**Kick-off memo: lunar rover demonstrator**

Our planetary robotics group needs a four-wheeled exploration rover for driving and vision experiments in the regolith hall. We will build five a year for ourselves and partner labs. Parts and bought work may cost 8,000 euros apiece, set-up charges included.

**Driving**
- Climb 20 degrees of loose simulant with payload, reach 0.12 m/s on the level, turn on the spot, and clear 50 mm stones between the wheels.
- Run 2.5 hours at 45 W average. Our packs are 22.2 V lithium-ion; our chargers give 25.2 V, 2 A through a 5.5 x 2.1 mm plug.

**Size and handling**
- At most 16 kg without payload, so that one person can lift it.
- The dust lock takes 700 x 550 mm. The store's bays are 1.1 m deep and 600 mm high.
- The interior opens without tools. A failed wheel drive is changed in the hall within 30 minutes.

**What it carries**
- 4 kg of payload: boxes up to 150 x 60 x 100 mm, with four M4 screws on 120 x 50 mm, fed with 22.2 V, 1 A.
- Our round camera, 48 mm across and 90 long, with two M4 threads 26 mm apart in its side. It must be adjustable from 35 to 55 degrees down.
- Our stereo camera, 80 x 20 x 15 mm, with two M3 threads 40 mm apart in its back, looking at the ground ahead.
- A slim pole, on which we stick reflective tape for the hall's tracking system, its top at least 850 mm above ground. A 20 N push at the top must not break it.

**Safety and surroundings**
- A stop button on top, to IEC 60947-5-1, cuts the drives. On 20 degrees the stopped rover may creep at most 20 mm/s.
- Dry hall, fine abrasive dust, no rain.

**Making**
Our workshop mills, turns, welds, prints plastics and assembles electronics. Regular suppliers do castings, mouldings, sheet metal, composites, extrusions, gears, circuit boards and surface treatment.

# The design

**What the slope asks of a wheel**

I size the drives at the mass limit: 16 kg plus 4 kg of payload, or 196 N. On 20 degrees gravity takes 196 x sin 20 = 67 N. I allow a fifth of the normal load for rolling in loose simulant, another 37 N. With a wheel radius of 98 mm, 104 N makes 10.2 N m for all wheels.

They don't share it evenly. With the centre of mass estimated 250 mm up, the slope shifts the load by 91 mm on a wheelbase of 315 mm. The payload sits 40 mm ahead of the middle and 112 mm to the left, beside the battery, which moves the centre of mass by 8 and 22 mm. Backing uphill, the lower axle then carries (169 + 8 + 91)/315 = 85 %, and its left wheel (194 + 22)/388 = 56 % of that. This wheel needs about 4.8 N m.

The radius is bounded from both sides. A 125 mm wheel would need 6.2 N m. A 75 mm wheel would leave 37 mm under the drive's mounting plate, which reaches 38 mm below the axle. At 98 mm that clearance is 60 mm.

**Turning without steering joints**

Steered wheels would add four actuators, their bearings and moving cables. Skid steering needs none, but the wheels scrub. With a sideways friction of 0.6 and a track of 388 mm, scrubbing takes 0.6 x 196 x 315/(4 x 388) = 24 N a wheel. With 10 N of rolling resistance that is 3.3 N m on average, and 4.2 N m on the front left wheel with 31 % of the load, less than the slope asks. Skid steering wins.

I also leave out a rocker suspension. Its pivots and differential cost money, and the wheels would need room to rise, while their tops run only 29 mm below the floor. The price is that a stone can lift a wheel. If that is the upper left wheel on the slope, the lower left one carries the whole left side, 56 %, and needs 5.7 N m.

**Four gearmotors under the floor**

Each wheel gets a 24 V, 14 W brushed motor with a 264:1 planetary gearhead, rated 5 N m at 15 rpm, 8 N m peak. The drivers' 1.6 A limit sets that peak. On 22.2 V it turns at 13.9 rpm, or 0.14 m/s. Strain-wave drives would be shorter but don't suit the price.

Motors inside the body would need belts or bevel gears and more seals against dust. I put each motor on its wheel's axis instead, in a 60 mm pod with 68 mm beneath it.

**Keeping the wheel's load off the gearhead**

For an accident I let one wheel carry all 196 N while it slides sideways with 118 N. The wheel's middle is 56 mm from the gearhead's face. On its 8 mm shaft the bending would be 196 x 0.056 + 118 x 0.098 = 22.5 N m, about 450 MPa. The shaft must carry torque only.

So a hollow 7075 stub axle runs in two sealed 6805 bearings, 16 mm apart. The outer one sees 545 N from the weight and 720 N from the side force, together just under half of its static rating, which is 2.6 kN or more. Inside the axle, a stainless hub and a square bronze slider form an Oldham coupling that takes up misalignment. A felt ring and the wheel's deep hub keep dust from the bearings.

The bearing housing is turned from 6061. It registers in a 10 mm leg milled from plate, whose other face locates the gearhead. A folded bracket would be cheaper but couldn't hold both seats in line.

**A frame that comes off the saw**

A welded frame needs a fixture and straightening, and a folded shell needs new sheet for each change of experiment. Slotted 20 mm profile in 6063 needs sawing, drilling and tapping, and takes a nut anywhere along its slots. It is heavier than a shell, but fits the mass limit. Thin 5052 panels close it, laser-cut without tooling.

Two 20 x 40 cross beams carry the drives on short posts. In the accident case a post's top sees 196 x 0.064 + 118 x 0.225 = 39 N m. Its two M5 screws alone, 10 mm from the tilting edge, would take 1.95 kN each. A gusset puts two more screws at 38 mm, which brings the load near 500 N each. Its tabs in the slots also set the wheel's direction. The post screws have 11.8 mm flanges that reach past the 11 mm slot room onto its walls; plain heads would bear on the thin lips.

**Printed wheels and covers**

Twenty wheels a year don't pay for a mould, and milling an 88 mm wide wheel wastes most of the block. I print them in PETG with 16 grousers and four spokes, then mill the hub's seat and pilot. Plastic creeps under screws, so the web is squeezed by 0.2 mm until the four M4 screws bear on steel sleeves. Pod covers, camera arm, handle and antenna wedges are printed too.

**The lid, the pole and the cameras**

The top is one 2 mm sheet lid on three torque hinges. With fittings it weighs about 1.5 kg at 0.23 m, or 3.4 N m. The folded pole adds about 0.12 kg at 0.55 m, or 0.6 N m. The hinges hold a nominal 4.5 N m against these 4.0 N m. For the lid to stay where it is left, each must be ordered with at least 1.35 N m after tolerance. Magnets shut it on a soft foam gasket, and a lanyard ends its travel at 85 degrees.

The pole is a 10 x 2 mm tube in 7075. Upright it would not fit the store, and a plug-in pole gets lost, so it folds rearward. At the socket, 20 N gives 20 x 0.532 = 10.6 N m, or 124 MPa in the tube. The foot's bored cheek sees more, an estimated 145 MPa in 6061, which yields at 240 MPa. Disc springs give the pivot 0.85 N m of friction.

The pole's end can hit the eye of someone who bends down to the stop button or lifts the lid. Its cap alone, 14 mm across, would go into an eye socket, which is about 40 mm wide. So a bought ball of soft foam, 60 mm across, is glued over the cap, with 25 mm of foam above it. The cap keeps the tube's edge from cutting the foam.

The round camera hangs on a printed arm by two screws: one is the pivot, the other clamps in a curved slot that allows 30 to 60 degrees. The stereo camera sits below it, tilted 34 degrees down.

**Power, stopping and wiring**

A 22.2 V, 6 Ah pack holds 133 Wh; 45 W for 2.5 hours takes 113 Wh. It is strapped low in the middle of a tray with the computer, radio, power board and two drive boards, one for each axle.

The stop button opens a relay that stays open until the operator resets it. Relays on the drive boards then short the motor windings. Friction brakes would hold fully, but add length and cost to four pods.

Each motor cable leaves its pod through an M12 plug and rises through a floor grommet. Lid cables hang in slack loops at the hinge, and saddles keep the harness off battery and payload. Each duty on the boards has its own connector series or pole count, so a lead doesn't fit another duty's socket. The two motor plugs of a board are alike, and a test run shows whether they are swapped.

**Building and repairing it**

Slot nuts and end screws go into the rails first, because the joints close the ends. Front frame, floor ladder and posts follow, then floor, drives, the filled tray, end panels, lid and side panels. Round camera, pole and wheels come last. Each drive is built and run on the bench. To change one, take off the wheel with four screws, unplug the pod, and undo four M5 screws.

**Check against the brief**

- Slope: torque not shown. With all wheels on the ground it takes 4.8 of 5 N m at the mass limit, but rolling resistance and centre of mass are guesses to be measured. Grip in the simulant is to be tested.
- Speed: met, 0.14 m/s at nominal voltage and 0.12 m/s at 19 V. In the battery's last volt, down to 18 V, it falls just short: open until the cut-off rises to 19 V and the capacity left is checked.
- Turning: torque met by calculation, 4.2 of 5 N m on the worst wheel; to be tested in simulant.
- Stones: met on firm ground, 60 mm under the legs. In simulant, sinkage over 10 mm would call for larger wheels; to be measured.
- Running time: met on a new pack's capacity, with 15 % left for ageing. A payload drawing its full 22 W may push the average past 45 W and shorten it.
- Charging: met, through a matching socket on the lid.
- Mass: met by estimate, 12 to 15 kg; to be weighed.
- Dust lock: met with the pole upright, about 601 x 486 mm over camera, wheels and screw heads. The lock's height must be asked for.
- Store: met, about 960 mm deep and 470 mm high with the pole folded.
- Access without tools: met, only magnets hold the lid.
- Drive change in 30 minutes: to be tested.
- Payload: met, with a bay of 170 x 68 x 110 mm, the four threads and a 22.2 V, 1 A feed.
- Cameras: met, 30 to 60 degrees for the round one.
- Pole: height met at 982 mm; tube and foot hold by calculation, but the lid's 2 mm sheet, which takes 12 N m from the foot, must still be worked out; to be tested.
- Stop button: on top and wired to cut the drives, but its order must still name IEC 60947-5-1. Creep is estimated at 10 mm/s, to be tested.
- Dust: gaskets, felt and grommets are fitted; to be tested.
- Volume: met, with no dedicated moulds or dies.
- Price: not costed; quotes must be set against the 8,000 euros before release. Stock profile, flat sheet, printing and brushed gearmotors serve it.

One more miss stays open. The rigid chassis can lift a wheel, and 5.7 N m on one of the others is over its rating, though under its 8 N m peak. This needs a gearmotor with a higher rating.

I accept three weak spots. The stopped rover creeps because it has no brake. A push of about 1.5 N from the front folds the pole. Folded, the pole overhangs the rear wheels by some 360 mm.

design.py (build123d, millimetres) builds the pieces and their assembly, and ends with product, the parts list, where each made piece names the folder of its shop programs. Its other words: bodies: what moves as one, the first standing still; joins: how the copies of a body hold; joints: a tree, each at 0 in the pose drawn; holds_by: the pair that keeps a setting, or hand, or load; flexible: thin and springy; stops: copies that meet at the end of a range; rolls: how it runs on the floor; cables: drawn only; order: each copy with the way it comes from, and how far; show: about six seconds of the product at work; along: threaded on before the wire is fixed; slings: cloth or cord fast to two bodies; carries: the load of its use; yearly: how many are made in a year; spec: the ratings, loads, sizes and flows of such a product; drives: what moves each axis; tools: tool points with their payload. Part 1 of 3:

FILE: design.py
"""Four-wheeled, skid-steered lunar rover demonstrator. The camera end is the front (-x); its left side is -y."""

from math import acos, asin, atan2, cos, degrees, pi, radians, sin, tan

from build123d import *


X, Y, Z = Vector(1, 0, 0), Vector(0, 1, 0), Vector(0, 0, 1)
SIDES = (-1, 1)
CLEAR = {2.2: 2.5, 2.5: 2.8, 3: 3.4, 4: 4.5, 5: 5.5}  # clearance holes
LEAD_IN = 0.5

# Slotted profile, 20 series, slot 6
PROFILE, PROFILE_R, CORE_D = 20, 1.5, 4.2
SLOT_W, SLOT_LIP, SLOT_ROOM, SLOT_WALL, SLOT_DEPTH = 6.2, 1.8, 11, 3.4, 6.1
END_THREAD, END_THREAD_DEPTH, KEY_HOLE = 5, 14, 5  # screws in the rails' ends and holes for their key
HALF = PROFILE / 2

# Frame and panels
FRAME_L, FRAME_W, FRAME_H, FRAME_Z = 476, 480, 178, 200
FRAME_TOP = FRAME_Z + FRAME_H
POST_X, POST_Y = FRAME_L / 2 - HALF, FRAME_W / 2 - HALF
DECK_Z = 226  # behind the panels' skirts the floor lies 29 clear of the grousers, for stones and fingers
LOW_Z, LADDER_Z, HIGH_Z = FRAME_Z + HALF, DECK_Z + HALF, FRAME_TOP - HALF
MID_Z, REAR_POST_L = FRAME_Z + FRAME_H / 2, FRAME_TOP - DECK_Z
SIDE_RAIL_L, END_RAIL_L, FRONT_POST_L = FRAME_L - 2 * PROFILE, FRAME_W - 2 * PROFILE, FRAME_H - 2 * PROFILE
FRONT_POST_Y, FRONT_GAP = 34, 44
PANEL_T, PANEL_R = 1, 1.5
FRONT_X = -FRAME_L / 2 - PANEL_T
FRONT_HOLES = [(y, z) for y in (FRONT_POST_Y, POST_Y) for z in (242, HIGH_Z)]
SIDE_HOLES = [(s * x, z) for s in SIDES for x, z in ((202, HIGH_Z), (POST_X, 239))]
REAR_HOLES = [(s * POST_Y, z) for s in SIDES for z in (242, HIGH_Z)]
SWITCH_AT, SWITCH_HOLE = (120, 320), (19.2, 12.9)

# Wheels
FRONT_AXLE, REAR_AXLE = -146, 169
AXLES = (FRONT_AXLE, REAR_AXLE)
WHEEL_R, WHEEL_W, WHEEL_IN = 98, 88, 150
RIM_R, RIM_T, FLANGE_R, FLANGE_T = 78, 3, 91, 3
GROUSERS, GROUSER_T, GROUSER_BLEND, SPOKES, SPOKE_T = 16, 4.5, 2.5, 4, 5
TREAD_HOLE, TREAD_HOLE_PITCH, TREAD_SLOT, TREAD_SLOT_PITCH, DIMPLE = 6, 52, 18, 36, 1
HUB_D, HUB_START, HUB_ROOM, HUB_PILOT, HUB_PLAY = 58, 5, 46, 5, 0.1
# The wheel screws squeeze the hub's web by LIMITER_SHORT, and then bear on steel sleeves that are pressed into it
LIMITER_D, LIMITER_L, LIMITER_HOLE, LIMITER_SHORT = 6, 8, 5.9, 0.2
HUB_WEB = LIMITER_L + LIMITER_SHORT
SPOKE_SWEEP, SPOKE_ARCH = (45, 74), (52, 9)  # radius and height of a point on a spoke's outer and inner edge
SPOKE_ANGLES = (34, 30, 37, 34)

# Wheel drives; lengths run outward from the rover's middle plane
LEG_IN, LEG_T, LEG_R = 138, 10, 38
LEG_OUT = LEG_IN + LEG_T
FLOOR_T = 0.8
FLOOR_Z = DECK_Z - FLOOR_T
# Each drive is built on its leg, whose rebate seats on the end of a post under the cross beam
LEG_H, LEG_SHOULDER, LEG_TOP_W, REBATE, LEG_POST_L = 63, 28, 44, 2, 94
LEDGE, LEG_POST_Y = FLOOR_Z - LEG_POST_L - WHEEL_R, LEG_IN + REBATE - HALF
LEG_HOLES, LEG_SINK_D, LEG_SINK = [(s * HALF, up) for s in SIDES for up in (42, 55)], 10, 3
# A gusset's tabs lie in the slots of post and beam, and set the wheel's direction
GUSSET_L, GUSSET_W, GUSSET_T, GUSSET_RIB, GUSSET_HOLE = 30, 38, 4.5, 2, 18
TAB_W, TAB_L, TAB_H, TABS = 6, 4, 2.4, (4, 27)
GEARHEAD_D, GEARHEAD_L, MOTOR_D, MOTOR_L, ENCODER_D, ENCODER_L = 42, 45, 40, 38, 34, 5
PILOT_D, PILOT_L, MOTOR_PCD, SHAFT_D, SHAFT_L = 25, 2, 35, 8, 20  # 42 mm planetary gearhead's face
KEY_W, KEY_L, KEY_TOP, KEYWAY_TO = 3, 16, 5.2, 5.4  # DIN 6885
COUNTERBORE_D, COUNTERBORE = 8, 4.3
BEARING_BORE, BEARING_D, BEARING_W, INNER_RING_D, SPACER_L, SHOULDER_D = 25, 37, 7, 28.8, 9, 28  # 6805
HOUSING_D, HOUSING_T, REGISTER, HOUSING_PCD, NOSE_D, HOUSING_L, LIP_D = 62, 5, 2, 52, 43, 28, 34
HOUSING_IN = LEG_OUT - REGISTER
JOURNAL_D, SEAT_D, WAIST_D = BEARING_BORE + 0.006, BEARING_D + 0.01, BEARING_BORE - 0.1  # k5, and H7 in which the outer rings slide
STACK, END_PLAY, FELT_D, FELT_T, FELT_BORE = 2 * BEARING_W + SPACER_L, 0.2, 39, 3, 31  # the axle squeezes the felt by an eighth
CLIP_GROOVE_D, CLIP_GROOVE_W, CLIP_T, CLIP_OUT, AXLE_TAIL = 23.9, 1.5, 1.2, 28.6, 3  # DIN 471
AXLE_HEAD_D, AXLE_HEAD_L, WHEEL_PCD, WHEEL_THREAD = 32, 11, 24, 7.5
AXLE_HEAD = STACK + 1
AXLE_END = AXLE_HEAD + AXLE_HEAD_L
HUB_SEAT = HOUSING_IN + AXLE_END - WHEEL_IN
# An Oldham coupling lies in the hollow axle: its square slider floats one way in the hub's jaws, and the other way in the axle
COUPLING_D, COUPLING_L, JAW_L, SLIDER_W, SLIDER_L, SLIDER_R, SLIDER_PLAY, FLOAT = 20, 24, 6.5, 10, 22, 0.5, 0.05, 0.5
COUPLING_IN, SET_SCREW_AT = LEG_IN + PILOT_L + 1, 11
AXLE_BORE, AXLE_FLOOR = COUPLING_D + 2 * FLOAT, COUPLING_IN + COUPLING_L + 1 - HOUSING_IN
POD_D, TUBE_L, POD_SEAM, CAP_L, POD_CHAMFER, COVER_PCD, COVER_ANGLE = 60, 51, 2, 41, 1, 48, 20
TUBE_PILOT_D, TUBE_PILOT_L, TUBE_BORE = 42.4, 6, 50
CAP_WALL, CAP_END, CAP_LAP, CAP_PLAY, CAP_RIB = 2.5, 2, 6, 0.3, 9
TURRET_D, TURRET_R, TURRET_AT, TURRET_BORE, SOCKET_HOLE = 24, 42, 12, 18, 12.3  # the cores' room under the M12 socket
POD_NUT_T, POD_PLUG_AT, POD_PLUG_L = 3, 5, 36
CAP_IN = LEG_IN - TUBE_L - POD_SEAM - CAP_L

# Floor
FLOOR_INSET, FLOOR_BEND_R, FLOOR_STEP = 3, 0.8, PROFILE - FRAME_L / 2 + 1  # it steps down behind the lower front rail
FLOOR_SIDE_X, FLOOR_END_Y = (-60, 84), (-100, 100)
FLOOR_HOLES = [(x, s * POST_Y) for s in SIDES for x in FLOOR_SIDE_X] + [(s * POST_X, y) for s in SIDES for y in FLOOR_END_Y]
PLUG_HOLE, GROMMET_HOLE, GROMMET_LIP = 18, 10, 1.5  # the floor's holes pass a lead's plug
MOTOR_LEAD, CAMERA_LEAD, STEREO_LEAD, COAX = 5, 5, 4, 2
MOTOR_WAYS = [(x + end * 34, s * 44) for end, x in zip(SIDES, AXLES) for s in SIDES]
STEREO_WAY = (-200, 0)

# Lid
LID_T, LID_GAP, SEAM = 2, 2, 1
GASKET_W, SLIT_GASKET_W, FOAM = 4, 5, 1.5  # foam is cut FOAM times as thick as its gap, which squeezes it by a third
STRIP_T = LID_T + LID_GAP
LID_Z, LID_TOP = FRAME_TOP + LID_GAP, FRAME_TOP + STRIP_T
HINGE_X, HINGE_YS, HINGE_W, HINGE_LEAF, HINGE_T, HINGE_R = -211, (-185, 0, 185), 40, 24, 5, 8
KNUCKLE_R, KNUCKLE_Z, HINGE_PITCH = 5.5, 6, 23
LID_RANGE = 85  # the open lid leaves the camera's lead a bend of three diameters at every tilt
HINGE_REACH = POST_X + HINGE_X
HINGE_HOLES = [y + s * HINGE_PITCH / 2 for y in HINGE_YS for s in SIDES]
BUTTON_AT, BUTTON_D, BUTTON_H, BEZEL_H, BUTTON_TRAVEL = (8, 0), 33, 6, 2, 3
BUTTON_HOLE = 22.3  # IEC 60947-5-1
HANDLE_X, HANDLE_L, HANDLE_W, HANDLE_T, HANDLE_R = 220, 144, 44, 7, 5
GRIP_L, GRIP_DROP, GRIP_TIP = 90, 10, 5  # the handle's lip leaves the fingers 13 behind the rear panel
STRIKE_X, STRIKE_L, STRIKE_W, STRIKE_PITCH = 207, 120, 18, 100
CATCH_L, CATCH_W, CATCH_PITCH, CATCH_WEB, MAGNET_D, MAGNET_T, MAGNET_PITCH = 64, 18, 48, 7, 12, 3, 20
INSERT_D, INSERT_L, INSERT_HOLE = 4, 4, 5.5
PORT_AT, PORT_PITCH, PORT_W, PORT_END_R, PORT_T = (20, 115), 54, 40, 5, 3
JACK_HOLE, JACK_ROOM = 8.2, 18
CAMERA_WAY = (-202, -34)
FOIL_T, FOIL_FRONT, FOIL_REAR, FOIL_GAP, FOIL_FRONT_Y, FOIL_REAR_Y = 0.3, 58, 236, 9, 137, 221

# Antennas
WEDGE_X, WEDGE_Y, WEDGE_H, WEDGE_SLOPE, WEDGE_T, WEDGE_BAR = -130, 152, 41, 35, 4, 4.5
WEDGE_RAIL_W, WEDGE_RAIL_T, EAR_D, EAR_T = 10, 6, 9, 2.4
WEDGE_HOLES = [(s * 39, y) for s in SIDES for y in (3, 47)]
PATCH, PATCH_T, PATCH_PITCH, RADOME, SCALLOP = 68, 1.6, 57, ((69, 1.5), (56, 3)), ((31, 0), (20, 4))
COAX_Y, TAPPING_PILOT = 36, 1.7

# A lanyard from a screw of the left wedge to the tray's lip stops the lid: 60 N on the handle pulls it with 260 N
LANYARD_D, LANYARD_EYE_D, LANYARD_EYE_T, LANYARD_TAIL, ANCHOR_X, ANCHOR_H = 2, 9, 0.8, 14, -10, 10.5

# Mast
MAST_AT, MAST_D = (49, -203), 10
MAST_H, MAST_WALL, MAST_CAP_L = 600, 2, 32
BALL_D, BALL_COVER = 60, 25  # a soft ball over the mast's cap, too wide for an eye socket
MAST_BASE, MAST_BASE_T, MAST_BASE_R, FLARE, HUMP_L, HUMP_H, LUG_R = 47, 3, 3, 35, 24, 17, 7.5
CLEVIS_W = 20
FLARE_R, LUG_BLEND = (8, 2), 3  # the flare's front and rear corners, and the cheeks' root
FOLD_X, FOLD_Z, TONGUE_W, TONGUE_R, TONGUE_PLAY = 8, 25, 8, 7, 0.1
THROAT_Z, THROAT_R, BACK_Z, NAPE_X = 32, 5, 28, 10
FOLD_BORE, FOLD_BUSH_D, FOLD_BUSH_L, FOLD_HOLE, SPRING_D, SPRING_L = 8.2, 8.1, 3, 4.1, 8, 2.55  # the disc springs are 3.0 long when free
FOLD_REST = Vector(FRAME_L / 2 - MAST_AT[0] - FOLD_X, FOLD_Z)  # the folded mast lies on the lid's rear edge
FOLD_RANGE = round(90 + degrees(atan2(FOLD_REST.Y, FOLD_REST.X) + asin((FOLD_X - MAST_D / 2) / FOLD_REST.length)), 1)
SOCKET_D, SOCKET_Z, SOCKET_L, SOCKET_FLOOR, SOCKET_PLAY = 17, 42, 26, 4, 0.2
MAST_FOOT_PITCH, FOOT_THREAD, BACKING_L, BACKING_W = 18, 7, 70, 28
MAST_Z = SOCKET_Z + SOCKET_FLOOR
MAST_L = MAST_H - BALL_COVER - MAST_Z - 2
CLIP_Z, CLIP_D, CLIP_H, CLIP_TURN = 333, 16, 22, 140
CLIP_TAB, CLIP_TAB_H, CLIP_TAB_T, CLIP_TAB_EDGE, CLIP_BEND, CLIP_BEND_R, EYE_D = 15, 20, 3, 1, 42, 10, 13
CLIP_SLIT, CLIP_EAR_W, CLIP_EAR_L, CLIP_SCREW = 1.5, 7, 16, 12

# Cameras
MOUNT_Z, MOUNT_W, MOUNT_H, MOUNT_T, MOUNT_R, MOUNT_WEB = 325, 74, 54, 15, 20, 6
MOUNT_HOLES = [(s * HALF, z) for s in SIDES for z in (-19, 19)]
TILT_X, TILT_Z, TILT, TILT_RANGE, LOCK_R = -278, 415, 40, (30, 60), 26
CHEEK_IN, CHEEK_T, CHEEK_BACK, CHEEK_W, CHEEK_RIM, NECK_H, NECK_Y = 25, 8, -252, 16, 7, 38, 16
CAMERA_D, CAMERA_FRONT, CAMERA_REAR, CAMERA_BEZEL, LENS_T = 48, 51, 38, 14, 1.5
STEREO_X, STEREO_Z, STEREO_L, STEREO_H, STEREO_T, STEREO_TILT, STEREO_PITCH, STEREO_WEB = -264, 330, 80, 20, 15, 34, 40, 6

# Equipment tray
TRAY_T, TRAY_W, TRAY_LIP, BEND_R = 1.5, 304, 18, 1.5
TRAY_X0, TRAY_X1, TRAY_Z = FRONT_AXLE - PROFILE, REAR_AXLE + PROFILE, DECK_Z + PROFILE
TRAY_TOP = TRAY_Z + TRAY_T
TRAY_HOLES = [(x + end * HALF, y) for end, x in zip(SIDES, AXLES) for y in (-142.5, 64)]  # the left ones hold down the lanyard's lip
STANDOFF_D, STANDOFF_H, CLINCH_HOLE, BOARD_T = 4.2, 8, 5.4, 1.6
BOARD_Z = TRAY_Z + STANDOFF_H
BATTERY_X, BATTERY_W, BATTERY_L, BATTERY_H = 12, 75, 135, 45
CRADLE_T, CRADLE_H, CRADLE_PLAY, CRADLE_PITCH, CRADLE_CORNER = 3, 20, 0.5, 110, 16
STRAP_W, STRAP_Y, STRAP_FOOT, STRAP_PITCH, PAD_T = 20, 36, 18, 104, 2
STRAP_SPAN, STRAP_H = BATTERY_W + 2 * CRADLE_PLAY + 2, CRADLE_T + BATTERY_H + 2 * PAD_T
COMPUTER_AT, COMPUTER_HOLES = (-84, 110), [(x, y) for x in (-39, 19) for y in (-24.5, 24.5)]  # Raspberry Pi 4 pattern
RADIO_AT, RADIO_HOLES = (124, -98), [(x, y) for x in (-40, 40) for y in (-20, 20)]
IMU_AT, IMU_HOLES = (-60, 0), [(0, -12), (0, 12)]
PAYLOAD_AT, PAYLOAD_HOLES = (-40, -112), [(x, y) for x in (-60, 60) for y in (-25, 25)]  # no lead crosses its bay, 170 x 68 and 110 high

# Cable holders: the saddles, each with the way its leads run, keep the harness off the battery and the payload
SADDLES = {"rear": (84, 0, Y), "front": (-62, 44, X), "right": (-8, 80, X)}
SADDLE_HOLE, SADDLE_STEM, SADDLE_ROOM = 4.8, 22, (12, 26)
LOOP_X, HOLDER_X, HOLDER_YS, HOLDER_DROP = -165, -110, (30, 60), 14
COAX_HOLDERS = [(LOOP_X, y) for y in (-130, -60)]
HOLDERS = [(x, y, X) for x in (LOOP_X, HOLDER_X) for y in HOLDER_YS] + [(x, y, Y) for x, y in COAX_HOLDERS]

# Circuit boards and their sockets: reference, kind, x, y
BOARD_HOLE, BOARD_R, POWER_PIN_HOLE = 3.2, 3, 1.7
POWER_AT, POWER_L, POWER_W = (97, 111), 176, 74
POWER_HOLES = [(x, y) for x in (-83, 0, 83) for y in (-32, 32)]
POWER_SOCKETS = {"J1": ("inlet", -66, 29), "J2": ("switch", -32, 29), "J3": ("power", 68, 29), "J4": ("power", 54, 29), "J5": ("charge", -70, -29),
                 "J6": ("pair", 0, -7), "J7": ("logic", 66, -28), "J8": ("radio", 32, -31), "J9": ("payload", -55.5, -29), "J10": ("control", 66, -15)}
DRIVE_ATS, DRIVE_L, DRIVE_W = ((-118, 0), (132, 0)), 96, 66
DRIVE_HOLES = [(x, y) for x in (-43, 43) for y in (-28, 28)]
DRIVE_SOCKETS = {"J1": ("power", 0, 25), "J2": ("motor", -24, 26), "J3": ("motor", 24, 26), "J4": ("data", -26, -27)}
# Each duty has a JST series and a number of poles of its own, so that no lead mates with another duty's socket
SERIES = {"VH": (3.96, 8.5, 16, 10), "XH": (2.5, 5.8, 10, 3), "PH": (2, 4.5, 8, 2)}  # pitch, width, height, amperes
CODING = {"power": ("VH", 2), "logic": ("VH", 3), "switch": ("VH", 4), "inlet": ("VH", 5), "radio": ("PH", 2),
          "pair": ("XH", 2), "payload": ("XH", 3), "data": ("XH", 4), "charge": ("XH", 5), "motor": ("XH", 6), "control": ("XH", 7)}
PLUGS = {kind: (poles, *SERIES[series][:3]) for kind, (series, poles) in CODING.items()}
HEADER_H = 16.5  # the computer's header with its one keyed 40-way plug

# Fasteners
BUTTON_HEADS = {3: (5.7, 1.65, 2), 4: (7.6, 2.2, 2.5), 5: (9.5, 2.75, 3)}  # ISO 7380
HEAD_FLANGES = {4: (9.4, 0.8), 5: (11.8, 1)}  # ISO 7380-2
CAP_HEADS = {3: (5.5, 3, 2.5), 4: (7, 4, 3), 5: (8.5, 5, 4)}  # ISO 4762
SUNK_HEADS = {4: (8.96, 2.5)}  # ISO 10642
PAN_HEADS = {2.2: (4.2, 1.8), 2.5: (5, 2.1), 3: (5.6, 2.4)}  # ISO 7045
LOCK_NUTS = {3: (5.5, 2.4, 4), 4: (7, 3.2, 5)}  # ISO 10511
WASHER_D, WASHER_BORE, WASHER_T = 9, 4.3, 0.8  # ISO 7089 M4
WIDE_WASHER_D, WIDE_WASHER_T = 12, 1  # ISO 7093 M4

LOW = (Align.CENTER, Align.CENTER, Align.MIN)
HIGH = (Align.CENTER, Align.CENTER, Align.MAX)


def polar(radius, angle):
    return radius * cos(radians(angle)), radius * sin(radians(angle))


def ring(pcd, count, start=0):
    return [polar(pcd / 2, start + 360 * k / count) for k in range(count)]


def square(pitch):
    return [(a * pitch / 2, b * pitch / 2) for a in SIDES for b in SIDES]


def at(point, up=Z, across=None):
    """A place whose own z points along up."""
    return Location(Plane(point, x_dir=across or (Y if abs(Vector(up).X) > 0.5 else X), z_dir=up))


def section(points):
    """A half section (radius, z), to revolve about z."""
    with BuildSketch(Plane.XZ) as sketch:
        Polygon(*points, align=None)
    return sketch.sketch


def rim(part, axis, index):
    """The outer edges of a part's end face."""
    return part.faces().sort_by(axis)[index].outer_wire().edges()


# ---------------------------------------------------------------- frame

def profile(cells):
    """The section of a 20 x 20 or 20 x 40 slotted profile."""
    cores = [(PROFILE * (k - (cells - 1) / 2), 0) for k in range(cells)]
    floor = SLOT_ROOM / 2 - (SLOT_DEPTH - SLOT_WALL)
    half_slot = [(SLOT_W / 2, HALF), (SLOT_W / 2, HALF - SLOT_LIP), (SLOT_ROOM / 2, HALF - SLOT_LIP), (SLOT_ROOM / 2, HALF - SLOT_WALL), (floor, HALF - SLOT_DEPTH)]
    slots = [Location(core, turn) for core in cores for turn in (0, 180)] + [Location(cores[0], 90), Location(cores[-1], -90)]
    with BuildSketch() as sketch:
        RectangleRounded(PROFILE * cells, PROFILE, PROFILE_R)
        with Locations(*slots):
            Polygon(*half_slot[::-1], *[(-x, y) for x, y in half_slot], align=None, mode=Mode.SUBTRACT)
        with Locations(*cores):
            Circle(CORE_D / 2, mode=Mode.SUBTRACT)
        if cells == 2:
            neck = HALF - SLOT_ROOM / 2 - SLOT_LIP
            quarter = [(SLOT_DEPTH, floor), (neck, floor + SLOT_DEPTH - neck), (neck, HALF - SLOT_LIP)]
            upper = quarter + [(-x, y) for x, y in quarter[::-1]]
            Polygon(*upper, *[(-x, -y) for x, y in upper], align=None, mode=Mode.SUBTRACT)
    return sketch.sketch


# Each member: cells, length, tapped ends, key holes along its x and along its y (from its middle)
MEMBERS = {
    "corner post": (1, FRAME_H, False, [LADDER_Z - MID_Z, HIGH_Z - MID_Z], [LOW_Z - MID_Z, HIGH_Z - MID_Z]),
    "rear post": (1, REAR_POST_L, False, *2 * [[s * (REAR_POST_L / 2 - HALF) for s in SIDES]]),
    "front post": (1, FRONT_POST_L, True, [], []),
    "centre post": (2, FRONT_POST_L, True, [], []),
    "front rail": (1, END_RAIL_L, True, [], [s * y for s in SIDES for y in (HALF, FRONT_POST_Y)]),
    "rear rail": (1, END_RAIL_L, True, [], []),
    "top rail": (1, SIDE_RAIL_L, True, [], []),
    "bottom rail": (1, SIDE_RAIL_L, True, [x + s * HALF for x in AXLES for s in SIDES], []),
    "cross beam": (2, END_RAIL_L, True, [], []),
    "leg post": (2, LEG_POST_L, False, [], []),
}
POST_HOLES = [(a * HALF, b * LEG_POST_Y) for a in SIDES for b in SIDES]  # through each cross beam, into its posts' upper ends


def member(kind):
    cells, length, tapped, along_x, along_y = MEMBERS[kind]
    with BuildPart() as part:
        extrude(profile(cells), length / 2, both=True)
        if tapped:
            with Locations(*[at((0, 0, s * length / 2), s * Z) for s in SIDES]), GridLocations(PROFILE, 0, cells, 1):
                Cylinder(END_THREAD / 2, END_THREAD_DEPTH, align=HIGH, mode=Mode.SUBTRACT)
        for place in [at((0, 0, z), X) for z in along_x] + [at((0, 0, z), Y) for z in along_y]:
            with Locations(place):
                Cylinder(KEY_HOLE / 2, PROFILE, mode=Mode.SUBTRACT)
    return part.part


def make_corner_post():
    return member("corner post")


def make_rear_post():
    return member("rear post")


def make_front_post():
    return member("front post")


def make_centre_post():
    return member("centre post")


def make_front_rail():
    return member("front rail")


def make_rear_rail():
    return member("rear rail")


def make_top_rail():
    return member("top rail")


def make_bottom_rail():
    return member("bottom rail")


def make_cross_beam():
    beam = member("cross beam")
    with BuildPart() as part:
        add(beam)
        with Locations(*[at((x, 0, z), Y) for x, z in POST_HOLES]):
            Cylinder(CLEAR[END_THREAD] / 2, PROFILE, mode=Mode.SUBTRACT)
    return part.part


def make_leg_post():
    post = member("leg post")
    with BuildPart() as part:
        add(post)
        with Locations((0, 0, LEG_POST_L / 2)), GridLocations(PROFILE, 0, 2, 1):
            Hole(END_THREAD / 2, END_THREAD_DEPTH)
    return part.part


# ---------------------------------------------------------------- sheet pieces

def plate(length, width, thickness, radius, centre=(0, 0), holes=(), windows=()):
    """A flat piece. holes: (diameter, places); windows: (place, length, width, radius)."""
    with BuildPart() as part:
        with BuildSketch():
            with Locations(centre):
                RectangleRounded(length, width, radius)
            for diameter, places in holes:
                with Locations(*places):
                    Circle(diameter / 2, mode=Mode.SUBTRACT)
            for place, *size in windows:
                with Locations(place):
                    RectangleRounded(*size, mode=Mode.SUBTRACT)
        extrude(amount=thickness)
    return part.part


def on_panel(points):
    return [(a, z - FRAME_Z) for a, z in points]


def make_front_plate():
    width = (FRAME_W - FRONT_GAP) / 2
    return plate(width, FRAME_H, PANEL_T, PANEL_R, ((FRONT_GAP + width) / 2, FRAME_H / 2), [(CLEAR[4], on_panel(FRONT_HOLES))])


def make_side_panel():
    return plate(FRAME_L + 2 * PANEL_T, FRAME_H, PANEL_T, PANEL_R, (0, FRAME_H / 2), [(CLEAR[4], on_panel(SIDE_HOLES))])


def make_rear_panel():
    return plate(FRAME_W, FRAME_H, PANEL_T, PANEL_R, (0, FRAME_H / 2), [(CLEAR[4], on_panel(REAR_HOLES))], [(*on_panel([SWITCH_AT]), *SWITCH_HOLE, 0.2)])


POST_SCREWS = [(x + dx, y) for x in AXLES for dx, y in POST_HOLES]
FLOOR_W, FLOOR_END, FLOOR_DROP = FRAME_W - 2 * FLOOR_INSET, FRAME_L / 2 - FLOOR_INSET, DECK_Z - FRAME_Z
FLOOR_HOLE_SETS = [(CLEAR[4], FLOOR_HOLES), (CLEAR[5] + 0.5, POST_SCREWS), (PLUG_HOLE, [*MOTOR_WAYS, STEREO_WAY])]
FLOOR_WINDOWS = [((x + a * HALF, b * (LEG_POST_Y - HALF - (sum(TABS) + TAB_H) / 2)), TAB_W + 1, TABS[1] - TABS[0] + TAB_L + TAB_H + 1, 0.5) for x in AXLES for a in SIDES for b in SIDES]


def pierced(holes, windows):
    with BuildSketch() as sketch:
        for diameter, places in holes:
            with Locations(*places):
                Circle(diameter / 2)
        for place, *size in windows:
            with Locations(place):
                RectangleRounded(*size)
    return sketch.sketch


def make_floor():
    """z = 0 is its underside over the wheels."""
    under, over = [(FLOOR_STEP + FLOOR_T, -FLOOR_DROP), (FLOOR_STEP + FLOOR_T, 0)], [(FLOOR_STEP, FLOOR_T), (FLOOR_STEP, FLOOR_T - FLOOR_DROP)]
    with BuildPart() as part:
        with BuildSketch(Plane.XZ) as step:
            Polygon((-FLOOR_END, -FLOOR_DROP), *under, (FLOOR_END, 0), (FLOOR_END, FLOOR_T), *over, (-FLOOR_END, FLOOR_T - FLOOR_DROP), align=None)
            for corner, radius in zip(under + over, 2 * (FLOOR_BEND_R + FLOOR_T, FLOOR_BEND_R)):
                fillet(step.vertices().sort_by_distance(corner)[0], radius)
        extrude(amount=FLOOR_W / 2, both=True)
        upright = part.edges().filter_by(Axis.Z).group_by(Axis.X)
        fillet(upright[0] + upright[-1], FLOOR_INSET)
        extrude(pierced(FLOOR_HOLE_SETS, FLOOR_WINDOWS), FLOOR_DROP, both=True, mode=Mode.SUBTRACT)
    return part.part


def make_hinge_strip():
    width = FRAME_L / 2 + HINGE_X - SEAM / 2
    return plate(width, FRAME_W, STRIP_T, PANEL_R, ((width - FRAME_L) / 2, 0), [(CLEAR[4], [(-POST_X, y) for y in HINGE_HOLES])])


WEDGE_SCREWS = [(WEDGE_X + s * x, s * (WEDGE_Y + y)) for s in SIDES for x, y in WEDGE_HOLES]
PORT_SCREWS = [(PORT_AT[0], PORT_AT[1] + s * PORT_PITCH / 2) for s in SIDES]
HANDLE_SCREWS = [(STRIKE_X, s * STRIKE_PITCH / 2) for s in SIDES]
MAST_SCREWS = [(MAST_AT[0] + x, MAST_AT[1] + y) for x, y in square(MAST_FOOT_PITCH)]
COAX_WAYS = [(WEDGE_X, s * (WEDGE_Y + COAX_Y)) for s in SIDES]


def make_lid():
    length = FRAME_L / 2 - HINGE_X - SEAM / 2
    holes = [(CLEAR[4], [(HINGE_X + HINGE_REACH, y) for y in HINGE_HOLES]), (CLEAR[3], WEDGE_SCREWS + PORT_SCREWS + HANDLE_SCREWS + MAST_SCREWS),
             (GROMMET_HOLE, [CAMERA_WAY, *COAX_WAYS]), (BUTTON_HOLE, [BUTTON_AT]), (JACK_ROOM, [PORT_AT])]
    return plate(length, FRAME_W, LID_T, PANEL_R, ((FRAME_L - length) / 2, 0), holes)


def make_lid_gasket():
    """Against dust; its corners cover the rear posts' slots. Very soft open-cell polyether foam, 3 kPa at 40 % (ISO 3386):
    it lifts the lid with 17 N or 5 N m, against 13 N m from the magnets and the lid's weight."""
    front, rear, side, pad = HINGE_X + SEAM, FRAME_L / 2 - 0.5, FRAME_W / 2 - 0.5, PROFILE - 3
    left = [(rear, -side), (front, -side), (front, GASKET_W - side), (rear - pad, GASKET_W - side), (rear - pad, pad - side), (rear - GASKET_W, pad - side)]
    with BuildPart() as part:
        with BuildSketch():
            Polygon(*left[::-1], *[(x, -y) for x, y in left], align=None)
        extrude(amount=FOAM * LID_GAP)
    return part.part


def make_seam_gasket():
    return plate(FRAME_W - 2 * PANEL_R, STRIP_T, FOAM * SEAM, 0.2)


SLIT = FRONT_POST_Y - HALF - PROFILE


def make_slit_gasket():
    return plate(FRONT_POST_L, SLIT_GASKET_W, FOAM * SLIT, 0.2)


def make_foil_patch():
    notch_x, notch_y = HANDLE_X - HANDLE_W / 2 - 0.5, HANDLE_L / 2 + 0.5
    with BuildPart() as part:
        with BuildSketch():
            Polygon((FOIL_FRONT, FOIL_GAP), (notch_x, FOIL_GAP), (notch_x, notch_y), (FOIL_REAR, notch_y), (FOIL_REAR, FOIL_REAR_Y), (FOIL_FRONT, FOIL_FRONT_Y), align=None)
        extrude(amount=FOIL_T)
    return part.part


def make_strike():
    return plate(STRIKE_W, STRIKE_L, LID_GAP, 3, holes=[(CLEAR[3], [(0, y) for _, y in HANDLE_SCREWS])])


def make_backing_plate():
    return plate(BACKING_L, BACKING_W, LID_T, 4, holes=[(CLEAR[3], square(MAST_FOOT_PITCH))])


def make_mount_shim():
    return plate(2 * PROFILE, MOUNT_H, PANEL_T, 6, holes=[(CLEAR[4], MOUNT_HOLES)])


def make_battery_pad():
    return plate(BATTERY_W - 10, STRAP_W, FOAM * PAD_T, 2)


def shifted(centre, points):
    return [(centre[0] + x, centre[1] + y) for x, y in points]


DRIVE_PLACES = [Location((*centre, BOARD_Z), turn) for centre, turn in zip(DRIVE_ATS, (90, -90))]
POWER_PLACE = Location((*POWER_AT, BOARD_Z), 180)
STANDOFFS = shifted(POWER_AT, POWER_HOLES) + [p for centre in DRIVE_ATS for p in shifted(centre, [(y, x) for x, y in DRIVE_HOLES])] + shifted(RADIO_AT, RADIO_HOLES)
SMALL_STANDOFFS = shifted(COMPUTER_AT, COMPUTER_HOLES) + shifted(IMU_AT, IMU_HOLES)
STRAP_SCREWS = [(BATTERY_X + a * STRAP_PITCH / 2, b * STRAP_Y) for b in SIDES for a in SIDES]
CRADLE_SCREWS = [(BATTERY_X, s * CRADLE_PITCH / 2) for s in SIDES]
CLINCH_NUTS = STRAP_SCREWS + CRADLE_SCREWS + shifted(PAYLOAD_AT, PAYLOAD_HOLES)
TRAY_HOLE_SETS = [(CLEAR[4], TRAY_HOLES), (HEAD_FLANGES[5][0] + 1.5, POST_SCREWS), (STANDOFF_D, STANDOFFS + SMALL_STANDOFFS), (CLINCH_HOLE, CLINCH_NUTS),
                  (SADDLE_HOLE, [(x, y) for x, y, _ in SADDLES.values()])]
TRAY_WINDOWS = [(PAYLOAD_AT, 100, 46, 10), ((BATTERY_X, 0), 50, 80, 10), (POWER_AT, 104, 46, 10), (RADIO_AT, 60, 44, 10), ((COMPUTER_AT[0] - 10, COMPUTER_AT[1]), 40, 50, 10),
                *[(centre, 40, 70, 10) for centre in DRIVE_ATS]]


def make_tray():
    with BuildPart() as part:
        with BuildSketch(Plane.YZ.offset(TRAY_X0)):
            with Locations((0, TRAY_LIP)):
                RectangleRounded(TRAY_W, 2 * TRAY_LIP, BEND_R + TRAY_T)
                RectangleRounded(TRAY_W - 2 * TRAY_T, 2 * (TRAY_LIP - TRAY_T), BEND_R, mode=Mode.SUBTRACT)
            Rectangle(TRAY_W, 2 * TRAY_LIP, mode=Mode.INTERSECT)
        extrude(amount=TRAY_X1 - TRAY_X0)
        extrude(pierced(TRAY_HOLE_SETS, TRAY_WINDOWS), TRAY_T, mode=Mode.SUBTRACT)
        with Locations(at((ANCHOR_X, -TRAY_W / 2, ANCHOR_H), -Y)):
            Hole(CLINCH_HOLE / 2, TRAY_T)
    return part.part


def make_battery_strap():
    inner, outer, tip, top = STRAP_SPAN / 2, STRAP_SPAN / 2 + TRAY_T, STRAP_SPAN / 2 + TRAY_T + STRAP_FOOT, STRAP_H + TRAY_T
    right = [(inner, STRAP_H), (inner, 0), (tip, 0), (tip, TRAY_T), (outer, TRAY_T), (outer, top)]
    with BuildPart() as part:
        with BuildSketch(Plane.XZ) as hat:
            Polygon(*right, *[(-x, z) for x, z in right[::-1]], align=None)
            for corners, radius in (([right[0], right[4]], BEND_R), ([right[1], right[5]], BEND_R + TRAY_T)):
                fillet([v for v in hat.vertices() if (round(abs(v.X), 3), round(v.Y, 3)) in corners], radius)
        extrude(amount=STRAP_W / 2, both=True)
        with GridLocations(STRAP_PITCH, 0, 2, 1):
            Hole(CLEAR[4] / 2)
    return part.part


def power_pins(table):
    return [(x + (k - (PLUGS[kind][0] - 1) / 2) * PLUGS[kind][1], y) for kind, x, y in table.values() if CODING[kind][0] == "VH" for k in range(PLUGS[kind][0])]


def make_power_board():
    return plate(POWER_L, POWER_W, BOARD_T, BOARD_R, holes=[(BOARD_HOLE, POWER_HOLES), (POWER_PIN_HOLE, power_pins(POWER_SOCKETS))])


def make_drive_board():
    return plate(DRIVE_L, DRIVE_W, BOARD_T, BOARD_R, holes=[(BOARD_HOLE, DRIVE_HOLES), (POWER_PIN_HOLE, power_pins(DRIVE_SOCKETS))])


# ---------------------------------------------------------------- wheel drive

COVER_SCREWS = ring(COVER_PCD, 2, COVER_ANGLE)


def make_leg():
    """z = 0 is the gearhead's seat; y is up."""
    flank = [(LEG_R, 0), (LEG_R, LEG_SHOULDER), (LEG_TOP_W / 2, LEG_H)]
    with BuildPart() as part:
        with BuildSketch():
            Circle(LEG_R)
            Polygon(*flank, *[(-x, y) for x, y in flank[::-1]], align=None)
        extrude(amount=LEG_T)
        with Locations((0, LEDGE, 0)):
            Box(2 * LEG_R, LEG_H, REBATE, align=(Align.CENTER, Align.MIN, Align.MIN), mode=Mode.SUBTRACT)
        with Locations((0, 0, LEG_T)):
            CounterBoreHole(PILOT_D / 2, HOUSING_D / 2, REGISTER)
            Hole(LIP_D / 2, REGISTER + COUNTERBORE)
        with Locations(*[(x, y, LEG_T - REGISTER) for x, y in ring(MOTOR_PCD, 4)]):
            CounterBoreHole(CLEAR[4] / 2, COUNTERBORE_D / 2, COUNTERBORE, LEG_T)
        with Locations(*ring(HOUSING_PCD, 4, 45), *COVER_SCREWS):
            Hole(4 / 2)
        with Locations(*[(x, y, LEG_T) for x, y in LEG_HOLES]):
            CounterBoreHole(CLEAR[5] / 2, LEG_SINK_D / 2, LEG_SINK)
        mouths = [e for e in part.edges().filter_by(GeomType.CIRCLE) if (round(2 * e.radius, 2), round(e.arc_center.Z, 2)) in ((HOUSING_D, LEG_T), (PILOT_D, 0))]
        chamfer(mouths, LEAD_IN)
    return part.part


HOUSING_FIT = 0.04  # the register's clearance in the leg


def make_bearing_housing():
    bore, flange, nose, c = SEAT_D / 2, (HOUSING_D - HOUSING_FIT) / 2, NOSE_D / 2, LEAD_IN
    seat, felt = STACK + END_PLAY, HOUSING_L - FELT_T
    with BuildPart() as part:
        revolve(section([(bore + c, 0), (flange - c, 0), (flange, c), (flange, HOUSING_T), (nose, HOUSING_T), (nose, HOUSING_L - c), (nose - c, HOUSING_L),
                         (FELT_D / 2, HOUSING_L), (FELT_D / 2, felt), (LIP_D / 2, felt), (LIP_D / 2, seat), (bore, seat), (bore, c)]), Axis.Z)
        with Locations(*ring(HOUSING_PCD, 4, 45)):
            Hole(CLEAR[4] / 2)
    return part.part


def make_stub_axle():
    """z = 0 is the inner bearing's inboard face. Its head passes the housing's lip, so that it goes in and out with its bearings on it."""
    bore, journal, waist, groove, head, c = AXLE_BORE / 2, JOURNAL_D / 2, WAIST_D / 2, CLIP_GROOVE_D / 2, AXLE_HEAD_D / 2, LEAD_IN
    with BuildPart() as part:
        revolve(section([(0, AXLE_FLOOR), (bore, AXLE_FLOOR), (bore, c - AXLE_TAIL), (bore + c, -AXLE_TAIL), (journal - c, -AXLE_TAIL), (journal, c - AXLE_TAIL),
                         (journal, END_PLAY - CLIP_GROOVE_W), (groove, END_PLAY - CLIP_GROOVE_W), (groove, END_PLAY), (journal, END_PLAY),
                         (journal, BEARING_W + 1), (waist, BEARING_W + 2), (waist, STACK - BEARING_W - 2), (journal, STACK - BEARING_W - 1), (journal, STACK),
                         (SHOULDER_D / 2, STACK), (SHOULDER_D / 2, AXLE_HEAD), (head, AXLE_HEAD), (head, AXLE_END - c), (head - c, AXLE_END), (0, AXLE_END)]), Axis.Z)
        Box(SLIDER_W + SLIDER_PLAY, SLIDER_W + 2 * FLOAT, AXLE_END, align=LOW, mode=Mode.SUBTRACT)
        with Locations(*[(x, y, AXLE_END) for x, y in ring(WHEEL_PCD, 4)]):
            Hole(4 / 2, WHEEL_THREAD)
    return part.part


def make_coupling_hub():
    with BuildPart() as part:
        Cylinder(COUPLING_D / 2, COUPLING_L, align=LOW)
        chamfer(rim(part, Axis.Z, -1), LEAD_IN)
        with Locations(at((0, 0, 0), -Z)):
            CounterSinkHole(SHAFT_D / 2, SHAFT_D / 2 + LEAD_IN, COUPLING_L, 90)
        Box(KEYWAY_TO, KEY_W, COUPLING_L, align=(Align.MIN, Align.CENTER, Align.MIN), mode=Mode.SUBTRACT)
        with Locations((0, 0, COUPLING_L)):
            Box(COUPLING_D + 2, SLIDER_W + SLIDER_PLAY, JAW_L, align=HIGH, mode=Mode.SUBTRACT)
        chamfer(part.edges().filter_by(Axis.X).group_by(Axis.Z)[-1], LEAD_IN)
        with Locations(at((COUPLING_D / 2, 0, SET_SCREW_AT), X)):
            Hole(4 / 2, COUPLING_D / 2)
    return part.part


def make_coupling_slider():
    return plate(SLIDER_W, SLIDER_W, SLIDER_L, SLIDER_R)


SPACER_BORE = BEARING_BORE + 0.1


def make_bearing_spacer():
    with BuildPart() as part:
        Cylinder(SHOULDER_D / 2, SPACER_L, align=LOW)
        Hole(SPACER_BORE / 2)
    return part.part


def make_felt_ring():
    with BuildPart() as part:
        Cylinder(FELT_D / 2, FELT_T, align=LOW)
        Hole(FELT_BORE / 2)
    return part.part


TUBE_SPIGOT_D = POD_D - 2 * CAP_WALL - CAP_PLAY


def make_motor_tube():
    """z = 0 lies on the leg; the tube runs inboard, toward -z."""
    outer, room, spigot, bore, end, c = POD_D / 2, POD_D / 2 - CAP_WALL, TUBE_SPIGOT_D / 2, TUBE_BORE / 2, -TUBE_L - POD_SEAM - CAP_LAP, LEAD_IN
    with BuildPart() as part:
        revolve(section([(TUBE_PILOT_D / 2, -c), (TUBE_PILOT_D / 2, -TUBE_PILOT_L), (room, -TUBE_PILOT_L), (room, 2 * CAP_WALL - TUBE_L), (bore, CAP_END - TUBE_L),
                         (bore, end), (spigot - c, end), (spigot, end + c), (spigot, -TUBE_L), (outer, -TUBE_L), (outer, 0), (TUBE_PILOT_D / 2 + c, 0)]), Axis.Z)
        with BuildSketch(), PolarLocations(COVER_PCD / 2 - 2, 2, COVER_ANGLE):
            SlotCenterToCenter(4, CLEAR[4])
        extrude(amount=end, mode=Mode.SUBTRACT)
    return part.part


def make_pod_gasket():
    with BuildPart() as part:
        Cylinder(POD_D / 2 - 0.2, FOAM * POD_SEAM, align=LOW)
        Hole(TUBE_SPIGOT_D / 2)
    return part.part


TURRET = at((0, TURRET_R, TURRET_AT), Y)


def make_motor_cap():
    """Its ledge seats on the tube's spigot. The motor's cores leave the encoder's rim and rise into the turret."""
    outer, room, ledge, c = POD_D / 2, POD_D / 2 - CAP_WALL, CAP_L - CAP_LAP, POD_CHAMFER
    with BuildPart() as part:
        revolve(section([(0, 0), (outer - c, 0), (outer, c), (outer, CAP_L), (0, CAP_L)]), Axis.Z)
        Box(TURRET_D, TURRET_R, TURRET_AT + TURRET_D / 2, align=(Align.CENTER, Align.MIN, Align.MIN))
        fillet(part.edges().filter_by(Axis.Z).group_by(Axis.Y)[-1], CAP_END)
        revolve(section([(0, CAP_END), (room, CAP_END), (room, ledge - 5), (TUBE_BORE / 2, ledge - 2), (TUBE_BORE / 2, ledge), (room, ledge), (room, CAP_L), (0, CAP_L)]), Axis.Z, mode=Mode.SUBTRACT)
        with BuildSketch():
            Circle(room + 1)
            Rectangle(POD_D, CAP_RIB, COVER_ANGLE, mode=Mode.INTERSECT)
            Circle(MOTOR_D / 2 + 0.5, mode=Mode.SUBTRACT)
        extrude(amount=ledge)
        with Locations(*COVER_SCREWS):
            Hole(CLEAR[4] / 2)
        with Locations(at((0, 0, TURRET_AT), -Y)):
            Cylinder(TURRET_BORE / 2, TURRET_R - CAP_WALL, align=HIGH, mode=Mode.SUBTRACT)
            Cylinder(SOCKET_HOLE / 2, TURRET_R, align=HIGH, mode=Mode.SUBTRACT)
    return part.part


def grousered(radius):
    """The wheel's section: a ring with the grousers blended into it."""
    with BuildSketch() as sketch:
        Circle(radius)
        with PolarLocations(RIM_R, GROUSERS, 180 / GROUSERS):
            SlotOverall(2 * (WHEEL_R - RIM_R), GROUSER_T)
        fillet([v for v in sketch.vertices() if abs(Vector(v).length - radius) < 0.01 and abs(v.Y) > 1], GROUSER_BLEND)
        Circle(RIM_R, mode=Mode.SUBTRACT)
    return sketch.sketch


def make_wheel():
    """z = 0 is the inboard face. Between two spokes the tread has holes and a slot, two slots, holes and a slot."""
    tread, hub, bay, face = RIM_R + RIM_T, HUB_D / 2, 360 / GROUSERS, HUB_SEAT + HUB_WEB

    def bays(*steps):
        angles = [k * 360 / SPOKES + step * bay for k in range(SPOKES) for step in steps]
        return [at((*polar(tread, a), WHEEL_W / 2), Vector(*polar(1, a)), Z) for a in angles]

    with BuildPart() as part:
        for radius, start, length in ((FLANGE_R, 0, FLANGE_T), (tread, FLANGE_T, WHEEL_W - 2 * FLANGE_T), (FLANGE_R, WHEEL_W - FLANGE_T, FLANGE_T)):
            extrude(Pos(0, 0, start) * grousered(radius), length)
        with Locations(*bays(1, 3)):
            Box(TREAD_SLOT, TREAD_HOLE, 3 * RIM_T, mode=Mode.SUBTRACT)
            with GridLocations(TREAD_HOLE_PITCH, 0, 2, 1):
                Cylinder(TREAD_HOLE / 2, 3 * RIM_T, mode=Mode.SUBTRACT)
        with Locations(*bays(2)), GridLocations(TREAD_SLOT_PITCH, 0, 2, 1):
            Box(TREAD_SLOT, TREAD_HOLE, 3 * RIM_T, mode=Mode.SUBTRACT)
        with Locations(*bays(0)), GridLocations(TREAD_SLOT, 0, 3, 1):
            Cylinder(TREAD_HOLE / 2, 2 * DIMPLE, mode=Mode.SUBTRACT)
        with Locations((0, 0, HUB_START)):
            Cylinder(hub, face - HUB_START, align=LOW)
        with BuildSketch(*[Plane.XZ.rotated((0, 0, k * 360 / SPOKES)) for k in range(SPOKES)]):
            with BuildLine():
                ThreePointArc((RIM_R, WHEEL_W), SPOKE_SWEEP, (hub - 1, face))
                Line((hub - 1, face), (hub - 1, HUB_START))
                ThreePointArc((hub - 1, HUB_START), SPOKE_ARCH, (RIM_R, 0))
                Polyline((RIM_R, 0), (RIM_R + 1, 0), (RIM_R + 1, WHEEL_W), (RIM_R, WHEEL_W))
            make_face()
        extrude(amount=SPOKE_T / 2, both=True)
        with Locations(at((0, 0, HUB_START), -Z)):
            CounterBoreHole((AXLE_HEAD_D + HUB_PLAY) / 2, HUB_ROOM / 2, HUB_SEAT - HUB_PILOT - HUB_START, HUB_SEAT - HUB_START)
        with Locations((0, 0, HUB_SEAT - HUB_PILOT)):
            Cone((AXLE_HEAD_D + HUB_PLAY) / 2 + LEAD_IN, (AXLE_HEAD_D + HUB_PLAY) / 2, LEAD_IN, align=LOW, mode=Mode.SUBTRACT)
        with Locations(*[(x, y, face) for x, y in ring(WHEEL_PCD, 4)]):
            Hole(LIMITER_HOLE / 2, HUB_WEB)
    return part.part


# ---------------------------------------------------------------- fittings

PIVOT = (TILT_X - FRONT_X, TILT_Z - MOUNT_Z)
STEREO_SEAT = Plane((STEREO_X - FRONT_X, 0, STEREO_Z - MOUNT_Z), x_dir=Y, z_dir=(-cos(radians(STEREO_TILT)), 0, -sin(radians(STEREO_TILT))))

def make_camera_mount():
    """x = 0 lies on the front plates."""
    back = CHEEK_BACK - FRONT_X
    lock = [Vector(*PIVOT) + Vector(*polar(LOCK_R, a)) for a in (TILT_RANGE[0], sum(TILT_RANGE) / 2, TILT_RANGE[1])]
    root, brow = MOUNT_H / 2 - 12, Vector(*polar(CHEEK_RIM, TILT_RANGE[1] + 90))
    with BuildPart() as part:
        with BuildSketch(Plane.YZ):
            RectangleRounded(MOUNT_W, MOUNT_H, MOUNT_R)
        extrude(amount=-MOUNT_T)
        with BuildSketch(STEREO_SEAT):
            Rectangle(STEREO_PITCH + 12, STEREO_H - 2)
        extrude(amount=-MOUNT_T - 3)
        with BuildSketch(Plane.XZ.offset(NECK_Y)):
            Polygon((0, root), (0, MOUNT_H / 2), (back, NECK_H + 6), (back - CHEEK_W, NECK_H + 6), (back - CHEEK_W, NECK_H), (-MOUNT_T, root), align=None)
        extrude(amount=CHEEK_IN + CHEEK_T - NECK_Y)
        with BuildSketch(Plane.XZ.offset(CHEEK_IN)):
            Polygon((back, NECK_H), (back, lock[0].Y - CHEEK_RIM), *lock, lock[2] + brow, Vector(*PIVOT) + brow, PIVOT, (back - CHEEK_W, PIVOT[1] - 18), (back - CHEEK_W, NECK_H), align=None)
            SlotArc(Edge.make_three_point_arc(*lock), 2 * CHEEK_RIM - 2)
            SlotArc(Edge.make_three_point_arc(*lock), 4.3, mode=Mode.SUBTRACT)
            with Locations(PIVOT):
                Circle(CHEEK_RIM)
                Circle(4.3 / 2, mode=Mode.SUBTRACT)
        extrude(amount=CHEEK_T)
        with Locations(*[at((-MOUNT_WEB, y, z), -X) for y, z in MOUNT_HOLES]):
            Cylinder(COUNTERBORE_D / 2 + 0.5, 2 * MOUNT_T, align=LOW, mode=Mode.SUBTRACT)
            Hole(CLEAR[4] / 2, MOUNT_WEB)
        with Locations(STEREO_SEAT.offset(-STEREO_WEB)), GridLocations(STEREO_PITCH, 0, 2, 1):
            Cylinder(CLEAR[3] / 2, STEREO_WEB, align=LOW, mode=Mode.SUBTRACT)
            Cylinder(CLEAR[3], 2 * MOUNT_T, align=HIGH, mode=Mode.SUBTRACT)
    return part.part


WEDGE_RUN = PATCH * cos(radians(WEDGE_SLOPE))
WEDGE_LOW = WEDGE_H - PATCH * sin(radians(WEDGE_SLOPE))
SLOPE = Plane((0, WEDGE_RUN / 2, (WEDGE_H + WEDGE_LOW) / 2), x_dir=X, z_dir=(0, sin(radians(WEDGE_SLOPE)), cos(radians(WEDGE_SLOPE))))


def make_antenna_wedge():
    """y runs outward from the high edge."""
    eye = WEDGE_H - WEDGE_BAR * (1 / cos(radians(WEDGE_SLOPE)) + tan(radians(WEDGE_SLOPE)))
    with BuildPart() as part:
        with BuildSketch(SLOPE):
            with GridLocations(0, PATCH - WEDGE_RAIL_W, 1, 2):
                Rectangle(PATCH, WEDGE_RAIL_W)
        extrude(amount=-WEDGE_RAIL_T)
        Box(PATCH, WEDGE_RUN, WEDGE_H, align=(Align.CENTER, Align.MIN, Align.MIN), mode=Mode.INTERSECT)
        with BuildSketch(Plane.YZ.offset(-PATCH / 2), Plane.YZ.offset(PATCH / 2 - WEDGE_T)):
            Polygon((0, 0), (WEDGE_RUN, 0), (WEDGE_RUN, WEDGE_LOW), (0, WEDGE_H), align=None)
            Polygon((WEDGE_BAR, WEDGE_BAR), (WEDGE_BAR + (eye - WEDGE_BAR) / tan(radians(WEDGE_SLOPE)), WEDGE_BAR), (WEDGE_BAR, eye), align=None, mode=Mode.SUBTRACT)
        extrude(amount=WEDGE_T)
        with BuildSketch():
            for x, y in WEDGE_HOLES:
                SlotCenterPoint((x * 0.96, y), (x, y), EAR_D)
            with Locations(*WEDGE_HOLES):
                Circle(CLEAR[3] / 2, mode=Mode.SUBTRACT)
        extrude(amount=EAR_T)
        with Locations(SLOPE), Locations(*square(PATCH_PITCH)):
            Hole(TAPPING_PILOT / 2, WEDGE_RAIL_T + 1)
    return part.part


# The flare's lower and upper section: height, front, rear, half width
FLARE_ENDS = [(MAST_BASE_T, -FLARE / 2, FLARE / 2, FLARE / 2), (HUMP_H, FOLD_X + LUG_R - HUMP_L, FOLD_X + LUG_R, CLEVIS_W / 2)]


def make_mast_foot():
    """With the socket it bears 20 N at the mast's tip, or 11.5 N m, at 145 MPa in the bored cheek and 85 in the tongue."""
    front = FOLD_X - LUG_R
    with BuildPart() as part:
        for z, nose, rear, half in FLARE_ENDS:
            with BuildSketch(Plane.XY.offset(z)) as level:
                with Locations(((nose + rear) / 2, 0)):
                    Rectangle(rear - nose, 2 * half)
                for end, radius in zip((0, -1), FLARE_R):
                    fillet(level.vertices().group_by(Axis.X)[end], radius)
        loft(ruled=True)
        extrude(level.sketch, FOLD_Z + LUG_R + 1 - HUMP_H)
        with BuildSketch(Plane.XZ) as side:
            Polygon((-FLARE, 0), (FLARE, 0), (FLARE, FOLD_Z), (front, FOLD_Z), (front, HUMP_H), (-FLARE, HUMP_H), align=None)
            fillet(side.vertices().sort_by_distance((front, HUMP_H))[0], LUG_BLEND)
            with Locations((FOLD_X, FOLD_Z)):
                Circle(LUG_R)
        extrude(amount=FLARE, both=True, mode=Mode.INTERSECT)
        with BuildSketch():
            RectangleRounded(MAST_BASE, MAST_BASE, MAST_BASE_R)
        extrude(amount=MAST_BASE_T)
        with Locations((0, -TONGUE_PLAY / 2, HUMP_H)):
            Box(MAST_BASE, TONGUE_W + TONGUE_PLAY, FLARE, align=LOW, mode=Mode.SUBTRACT)
        with Locations(at((FOLD_X, -CLEVIS_W / 2, FOLD_Z), -Y)):
            CounterBoreHole(4 / 2, FOLD_BORE / 2, CLEVIS_W / 2)
        with Locations(at((0, 0, 0), -Z)), Locations(*square(MAST_FOOT_PITCH)):
            Hole(3 / 2, FOOT_THREAD)
    return part.part


EYE_START = Vector(FOLD_X, FOLD_Z) + Vector(*polar(TONGUE_R, degrees(acos(TONGUE_R / (FOLD_Z - HUMP_H))) - 90))
HEEL_X = FOLD_X - LUG_R


def tongue():
    """The socket's tongue from the side, in the foot's coordinates: its heel stands between the cheeks while the mast is upright."""
    with BuildSketch() as sketch:
        with BuildLine():
            Polyline((FOLD_X + TONGUE_R, FOLD_Z), (FOLD_X + TONGUE_R, BACK_Z), (NAPE_X, SOCKET_Z), (-SOCKET_D / 2, SOCKET_Z), (HEEL_X, THROAT_Z), (HEEL_X, HUMP_H), (FOLD_X, HUMP_H), EYE_START)
            RadiusArc(EYE_START, (FOLD_X + TONGUE_R, FOLD_Z), -TONGUE_R)
        make_face()
        fillet(sketch.vertices().sort_by_distance((HEEL_X, THROAT_Z))[0], THROAT_R)
    return sketch.sketch


def make_mast_socket():
    with BuildPart() as part:
        extrude(Plane.XZ * tongue(), TONGUE_W / 2, both=True)
        with Locations((0, 0, SOCKET_Z)):
            Cylinder(SOCKET_D / 2, SOCKET_L, align=LOW)
        with Locations((0, 0, SOCKET_Z + SOCKET_L)):
            CounterSinkHole((MAST_D + SOCKET_PLAY) / 2, MAST_D / 2 + LEAD_IN, SOCKET_L - SOCKET_FLOOR, 90)
        with Locations(at((FOLD_X, 0, FOLD_Z), Y)):
            Hole(FOLD_HOLE / 2)
    return part.part


def make_fold_bush():
    """It slides in one cheek, and passes the disc springs' force to the tongue."""
    with BuildPart() as part:
        Cylinder(FOLD_BUSH_D / 2, FOLD_BUSH_L, align=LOW)
        Hole(FOLD_HOLE / 2)
    return part.part


def make_mast():
    with BuildPart() as part:
        Cylinder(MAST_D / 2, MAST_L, align=LOW)
        Hole(MAST_D / 2 - MAST_WALL)
    return part.part


def make_mast_cap():
    """z = 0 lies on the mast's end."""
    with BuildPart() as part:
        with Locations((0, 0, 2)):
            Cylinder(MAST_D / 2 + 2, MAST_CAP_L, align=HIGH)
        chamfer(rim(part, Axis.Z, -1), 1)
        Cylinder((MAST_D + SOCKET_PLAY) / 2, MAST_CAP_L, align=HIGH, mode=Mode.SUBTRACT)
    return part.part


def make_mast_ball():
    """z = 0 lies on the mast cap's top."""
    with BuildPart() as part:
        with Locations((0, 0, BALL_COVER - BALL_D / 2)):
            Sphere(BALL_D / 2)
        Cylinder((MAST_D + SOCKET_PLAY) / 2 + 2, BALL_D, align=HIGH, mode=Mode.SUBTRACT)
    return part.part
